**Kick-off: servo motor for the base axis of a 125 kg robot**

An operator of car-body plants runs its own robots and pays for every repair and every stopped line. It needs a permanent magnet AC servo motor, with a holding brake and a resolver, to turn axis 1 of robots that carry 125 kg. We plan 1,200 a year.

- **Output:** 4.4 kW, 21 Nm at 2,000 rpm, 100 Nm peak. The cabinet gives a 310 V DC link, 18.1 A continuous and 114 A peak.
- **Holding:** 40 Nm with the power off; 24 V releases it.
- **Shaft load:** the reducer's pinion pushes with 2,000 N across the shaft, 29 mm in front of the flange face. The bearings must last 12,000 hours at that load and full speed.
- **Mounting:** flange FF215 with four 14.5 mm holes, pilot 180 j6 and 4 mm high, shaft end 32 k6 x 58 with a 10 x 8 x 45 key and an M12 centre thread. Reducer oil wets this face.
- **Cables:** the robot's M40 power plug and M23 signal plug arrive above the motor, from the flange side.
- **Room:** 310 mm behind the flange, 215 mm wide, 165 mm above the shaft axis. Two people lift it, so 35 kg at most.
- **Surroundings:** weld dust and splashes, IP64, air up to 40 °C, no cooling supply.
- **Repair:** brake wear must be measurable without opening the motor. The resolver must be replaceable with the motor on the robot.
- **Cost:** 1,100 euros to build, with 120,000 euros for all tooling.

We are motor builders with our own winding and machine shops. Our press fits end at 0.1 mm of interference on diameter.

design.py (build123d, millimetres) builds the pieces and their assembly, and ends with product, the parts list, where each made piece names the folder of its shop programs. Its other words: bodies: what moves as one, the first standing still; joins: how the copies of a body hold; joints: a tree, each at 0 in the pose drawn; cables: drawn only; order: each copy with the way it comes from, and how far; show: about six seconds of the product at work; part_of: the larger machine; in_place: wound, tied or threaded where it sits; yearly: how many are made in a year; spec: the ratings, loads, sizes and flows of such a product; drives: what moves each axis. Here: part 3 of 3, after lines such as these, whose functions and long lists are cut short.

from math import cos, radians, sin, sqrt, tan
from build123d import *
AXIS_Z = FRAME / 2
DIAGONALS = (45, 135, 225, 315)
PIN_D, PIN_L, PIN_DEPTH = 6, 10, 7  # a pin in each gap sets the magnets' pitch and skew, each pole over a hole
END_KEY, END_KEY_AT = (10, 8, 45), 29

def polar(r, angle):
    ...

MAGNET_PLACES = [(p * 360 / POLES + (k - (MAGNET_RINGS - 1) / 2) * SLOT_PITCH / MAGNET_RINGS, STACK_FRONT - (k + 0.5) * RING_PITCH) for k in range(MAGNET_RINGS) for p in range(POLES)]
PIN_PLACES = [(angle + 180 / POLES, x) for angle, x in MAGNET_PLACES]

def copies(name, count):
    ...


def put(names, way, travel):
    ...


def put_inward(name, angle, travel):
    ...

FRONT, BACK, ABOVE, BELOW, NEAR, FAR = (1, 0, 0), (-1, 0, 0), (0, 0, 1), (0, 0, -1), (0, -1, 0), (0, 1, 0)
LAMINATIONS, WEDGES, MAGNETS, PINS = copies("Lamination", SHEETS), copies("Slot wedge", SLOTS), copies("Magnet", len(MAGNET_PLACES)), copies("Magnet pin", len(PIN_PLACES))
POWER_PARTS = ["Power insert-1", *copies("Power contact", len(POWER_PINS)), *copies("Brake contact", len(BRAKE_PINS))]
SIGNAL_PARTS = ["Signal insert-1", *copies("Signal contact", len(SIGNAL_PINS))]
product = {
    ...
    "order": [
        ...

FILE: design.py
        {"group": "rotor", "steps": [
            {"put": ["Shaft-1"]},
            put("Balance disc-1", BACK, 170),
            put("Core key-1", ABOVE, 40),
            put("Rotor core-1", BACK, 170),
            put("Balance disc-2", BACK, 55),
            # The magnets are laid between the pins unmagnetised; the rotor is magnetised once it is banded.
            *[put_inward(name, angle, PIN_L) for name, (angle, _) in zip(PINS + MAGNETS, PIN_PLACES + MAGNET_PLACES)],
            {"put": ["Rotor band-1"], "in_place": "wound"},
            put(["Rear bearing inner ring-1", "Rear bearing outer ring-1"], BACK, 50),
            put("Brake key-1", ABOVE, 40)]},
        {"group": "retainer", "steps": [
            {"put": ["Bearing retainer-1"]},
            put("Shaft seal-1", FRONT, 15),
            put("Retainer O-ring-1", BACK, 15)]},
        {"group": "guard", "steps": [{"put": ["Lead guard-1"]}, put("Brake socket-1", ABOVE, 15)]},
        {"group": "drive end", "steps": [
            {"put": ["Drive end shield-1"]},
            put("Front sleeve-1", FRONT, 45),
            put("Shield O-ring-1", BACK, 15),
            put(["Brake body-1", "Brake armature-1"], BACK, 65),
            put("@guard", BACK, 55),
            put(copies("Brake screw", 4), BACK, 65),
            put("@rotor", BACK, 160),
            put("Brake spacer-1", FRONT, 105),
            # With the armature on its poles, a depth gauge from the bearing's shoulder to the spacer gives the first shim; 0.1 is added for half the bearing's end play.
            put("Shim-1", FRONT, 95),
            put(["Front bearing inner ring-1", "Front bearing outer ring-1"], FRONT, 95),
            put("Shim-2", FRONT, 80),
            put("Circlip-1", FRONT, 80),
            put("@retainer", FRONT, 80),
            put(copies("Retainer screw", 4), FRONT, 30),
            put("Brake plug-1", BACK, 25)]},  # plugged in when the shield is 50 short of the housing
        {"group": "carrier", "steps": [
            {"put": ["Rear carrier-1"]},
            put("Bearing sleeve-1", FRONT, 30),
            put("Wire sleeve-1", ABOVE, 10),
            put("Resolver socket-1", BACK, 10),
            put("Wave spring-1", FRONT, 30)]},
        {"put": ["Housing-1"]},
        put("Dowel-1", FRONT, 15), put(["Dowel-2", "Dowel-3"], BACK, 15),
        # The brake's leads and the screened pairs already lie in their channels, which are kept free of epoxy.
        put("@wound stator", FRONT, 180),  # into the hot housing; a mandrel in the shield's seat centres it until the epoxy has set
        # The shield slides on two guide rods in the housing's M12 holes, and a mandrel from the rear holds the shaft's tail against the magnets' pull.
        put("@drive end", FRONT, 200),
        *[{"put": [name], "path": [[travel, 0, 0], [0, *(round(v, 1) for v in polar(40, angle))]]}
          for k, angle in enumerate(DIAGONALS) for name, travel in ((f"Spring washer-{k + 1}", 5), (f"Shield screw-{k + 1}", 37))],
        put("@carrier", BACK, 50),
        put(copies("Carrier screw", 4), BACK, 25),
        put("Resolver spacer-1", BACK, 30),
        put("Resolver key-1", ABOVE, 8),
        put(["Resolver stator-1", "Resolver rotor-1"], BACK, 30),
        put("Tab washer-1", BACK, 15),
        put("Lock nut-1", BACK, 15),
        put(copies("Resolver cleat", 3), BACK, 15),
        put("Resolver plug-1", ABOVE, 10),
        # With the brake released and direct current from U to V, the resolver's stator is trimmed to zero sine, and clamped.
        put(copies("Cleat screw", 3), BACK, 15),
        put("Port plug-1", FAR, 15),  # after the brake's gap is gauged
        put("Cover gasket-1", BACK, 20),
        put("Rear cover-1", BACK, 20),
        put(copies("Cover screw", 4), BACK, 35),
        put("Earth pillar-1", ABOVE, 15),
        put("Box gasket-1", ABOVE, 20),
        put("Terminal box-1", ABOVE, 20),
        put(copies("Box screw", 4), ABOVE, 60),
        put(["Cable bush-1", "Signal bush-1"], ABOVE, 50),
        put("Earth lug-1", ABOVE, 50),
        put("Earth washer-1", ABOVE, 50),
        put("Earth screw-1", ABOVE, 50),
        put(["Power gasket-1", "Signal gasket-1"], FRONT, 15),
        put(["Power receptacle-1", "Signal receptacle-1"], FRONT, 20),
        put(copies("Power flange screw", 4), FRONT, 50),
        put(copies("Signal flange screw", 4), FRONT, 30),
        # The contacts are crimped on the leads and clicked into their inserts above the open box; each insert is then plugged into its shell from inside.
        {"put": POWER_PARTS, "path": [[-50, 0, 0], [0, 0, 45]]},
        {"put": SIGNAL_PARTS, "path": [[-30, 0, 0], [0, 0, 45]]},
        put("Lid gasket-1", ABOVE, 10),
        put("Lid-1", ABOVE, 10),
        put(copies("Lid screw", 4), ABOVE, 20),
        put("Rating plate-1", NEAR, 10),
        put(copies("Plate rivet", 4), NEAR, 10),
        put("Output key-1", ABOVE, 20),
    ],
    "show": [{"move": {"shaft": 720}, "seconds": 2.5}, {"move": {"shaft": -360}, "seconds": 2.5}, {"move": {"shaft": 0}, "seconds": 1}],
    "spec": {
        "grams": 27000,
        "volts": 310, "watts": 4400, "ip": 64,
        "mates": [["Drive end shield-1", "PCD 215"]],
        "loads": [{"joint": "shaft", "newton_metres": 100}, {"on": "Shaft-1", "newtons": 2000, "way": [0, 0, -1], "at": [END_KEY_AT, 0, AXIS_Z]}],
    },
}
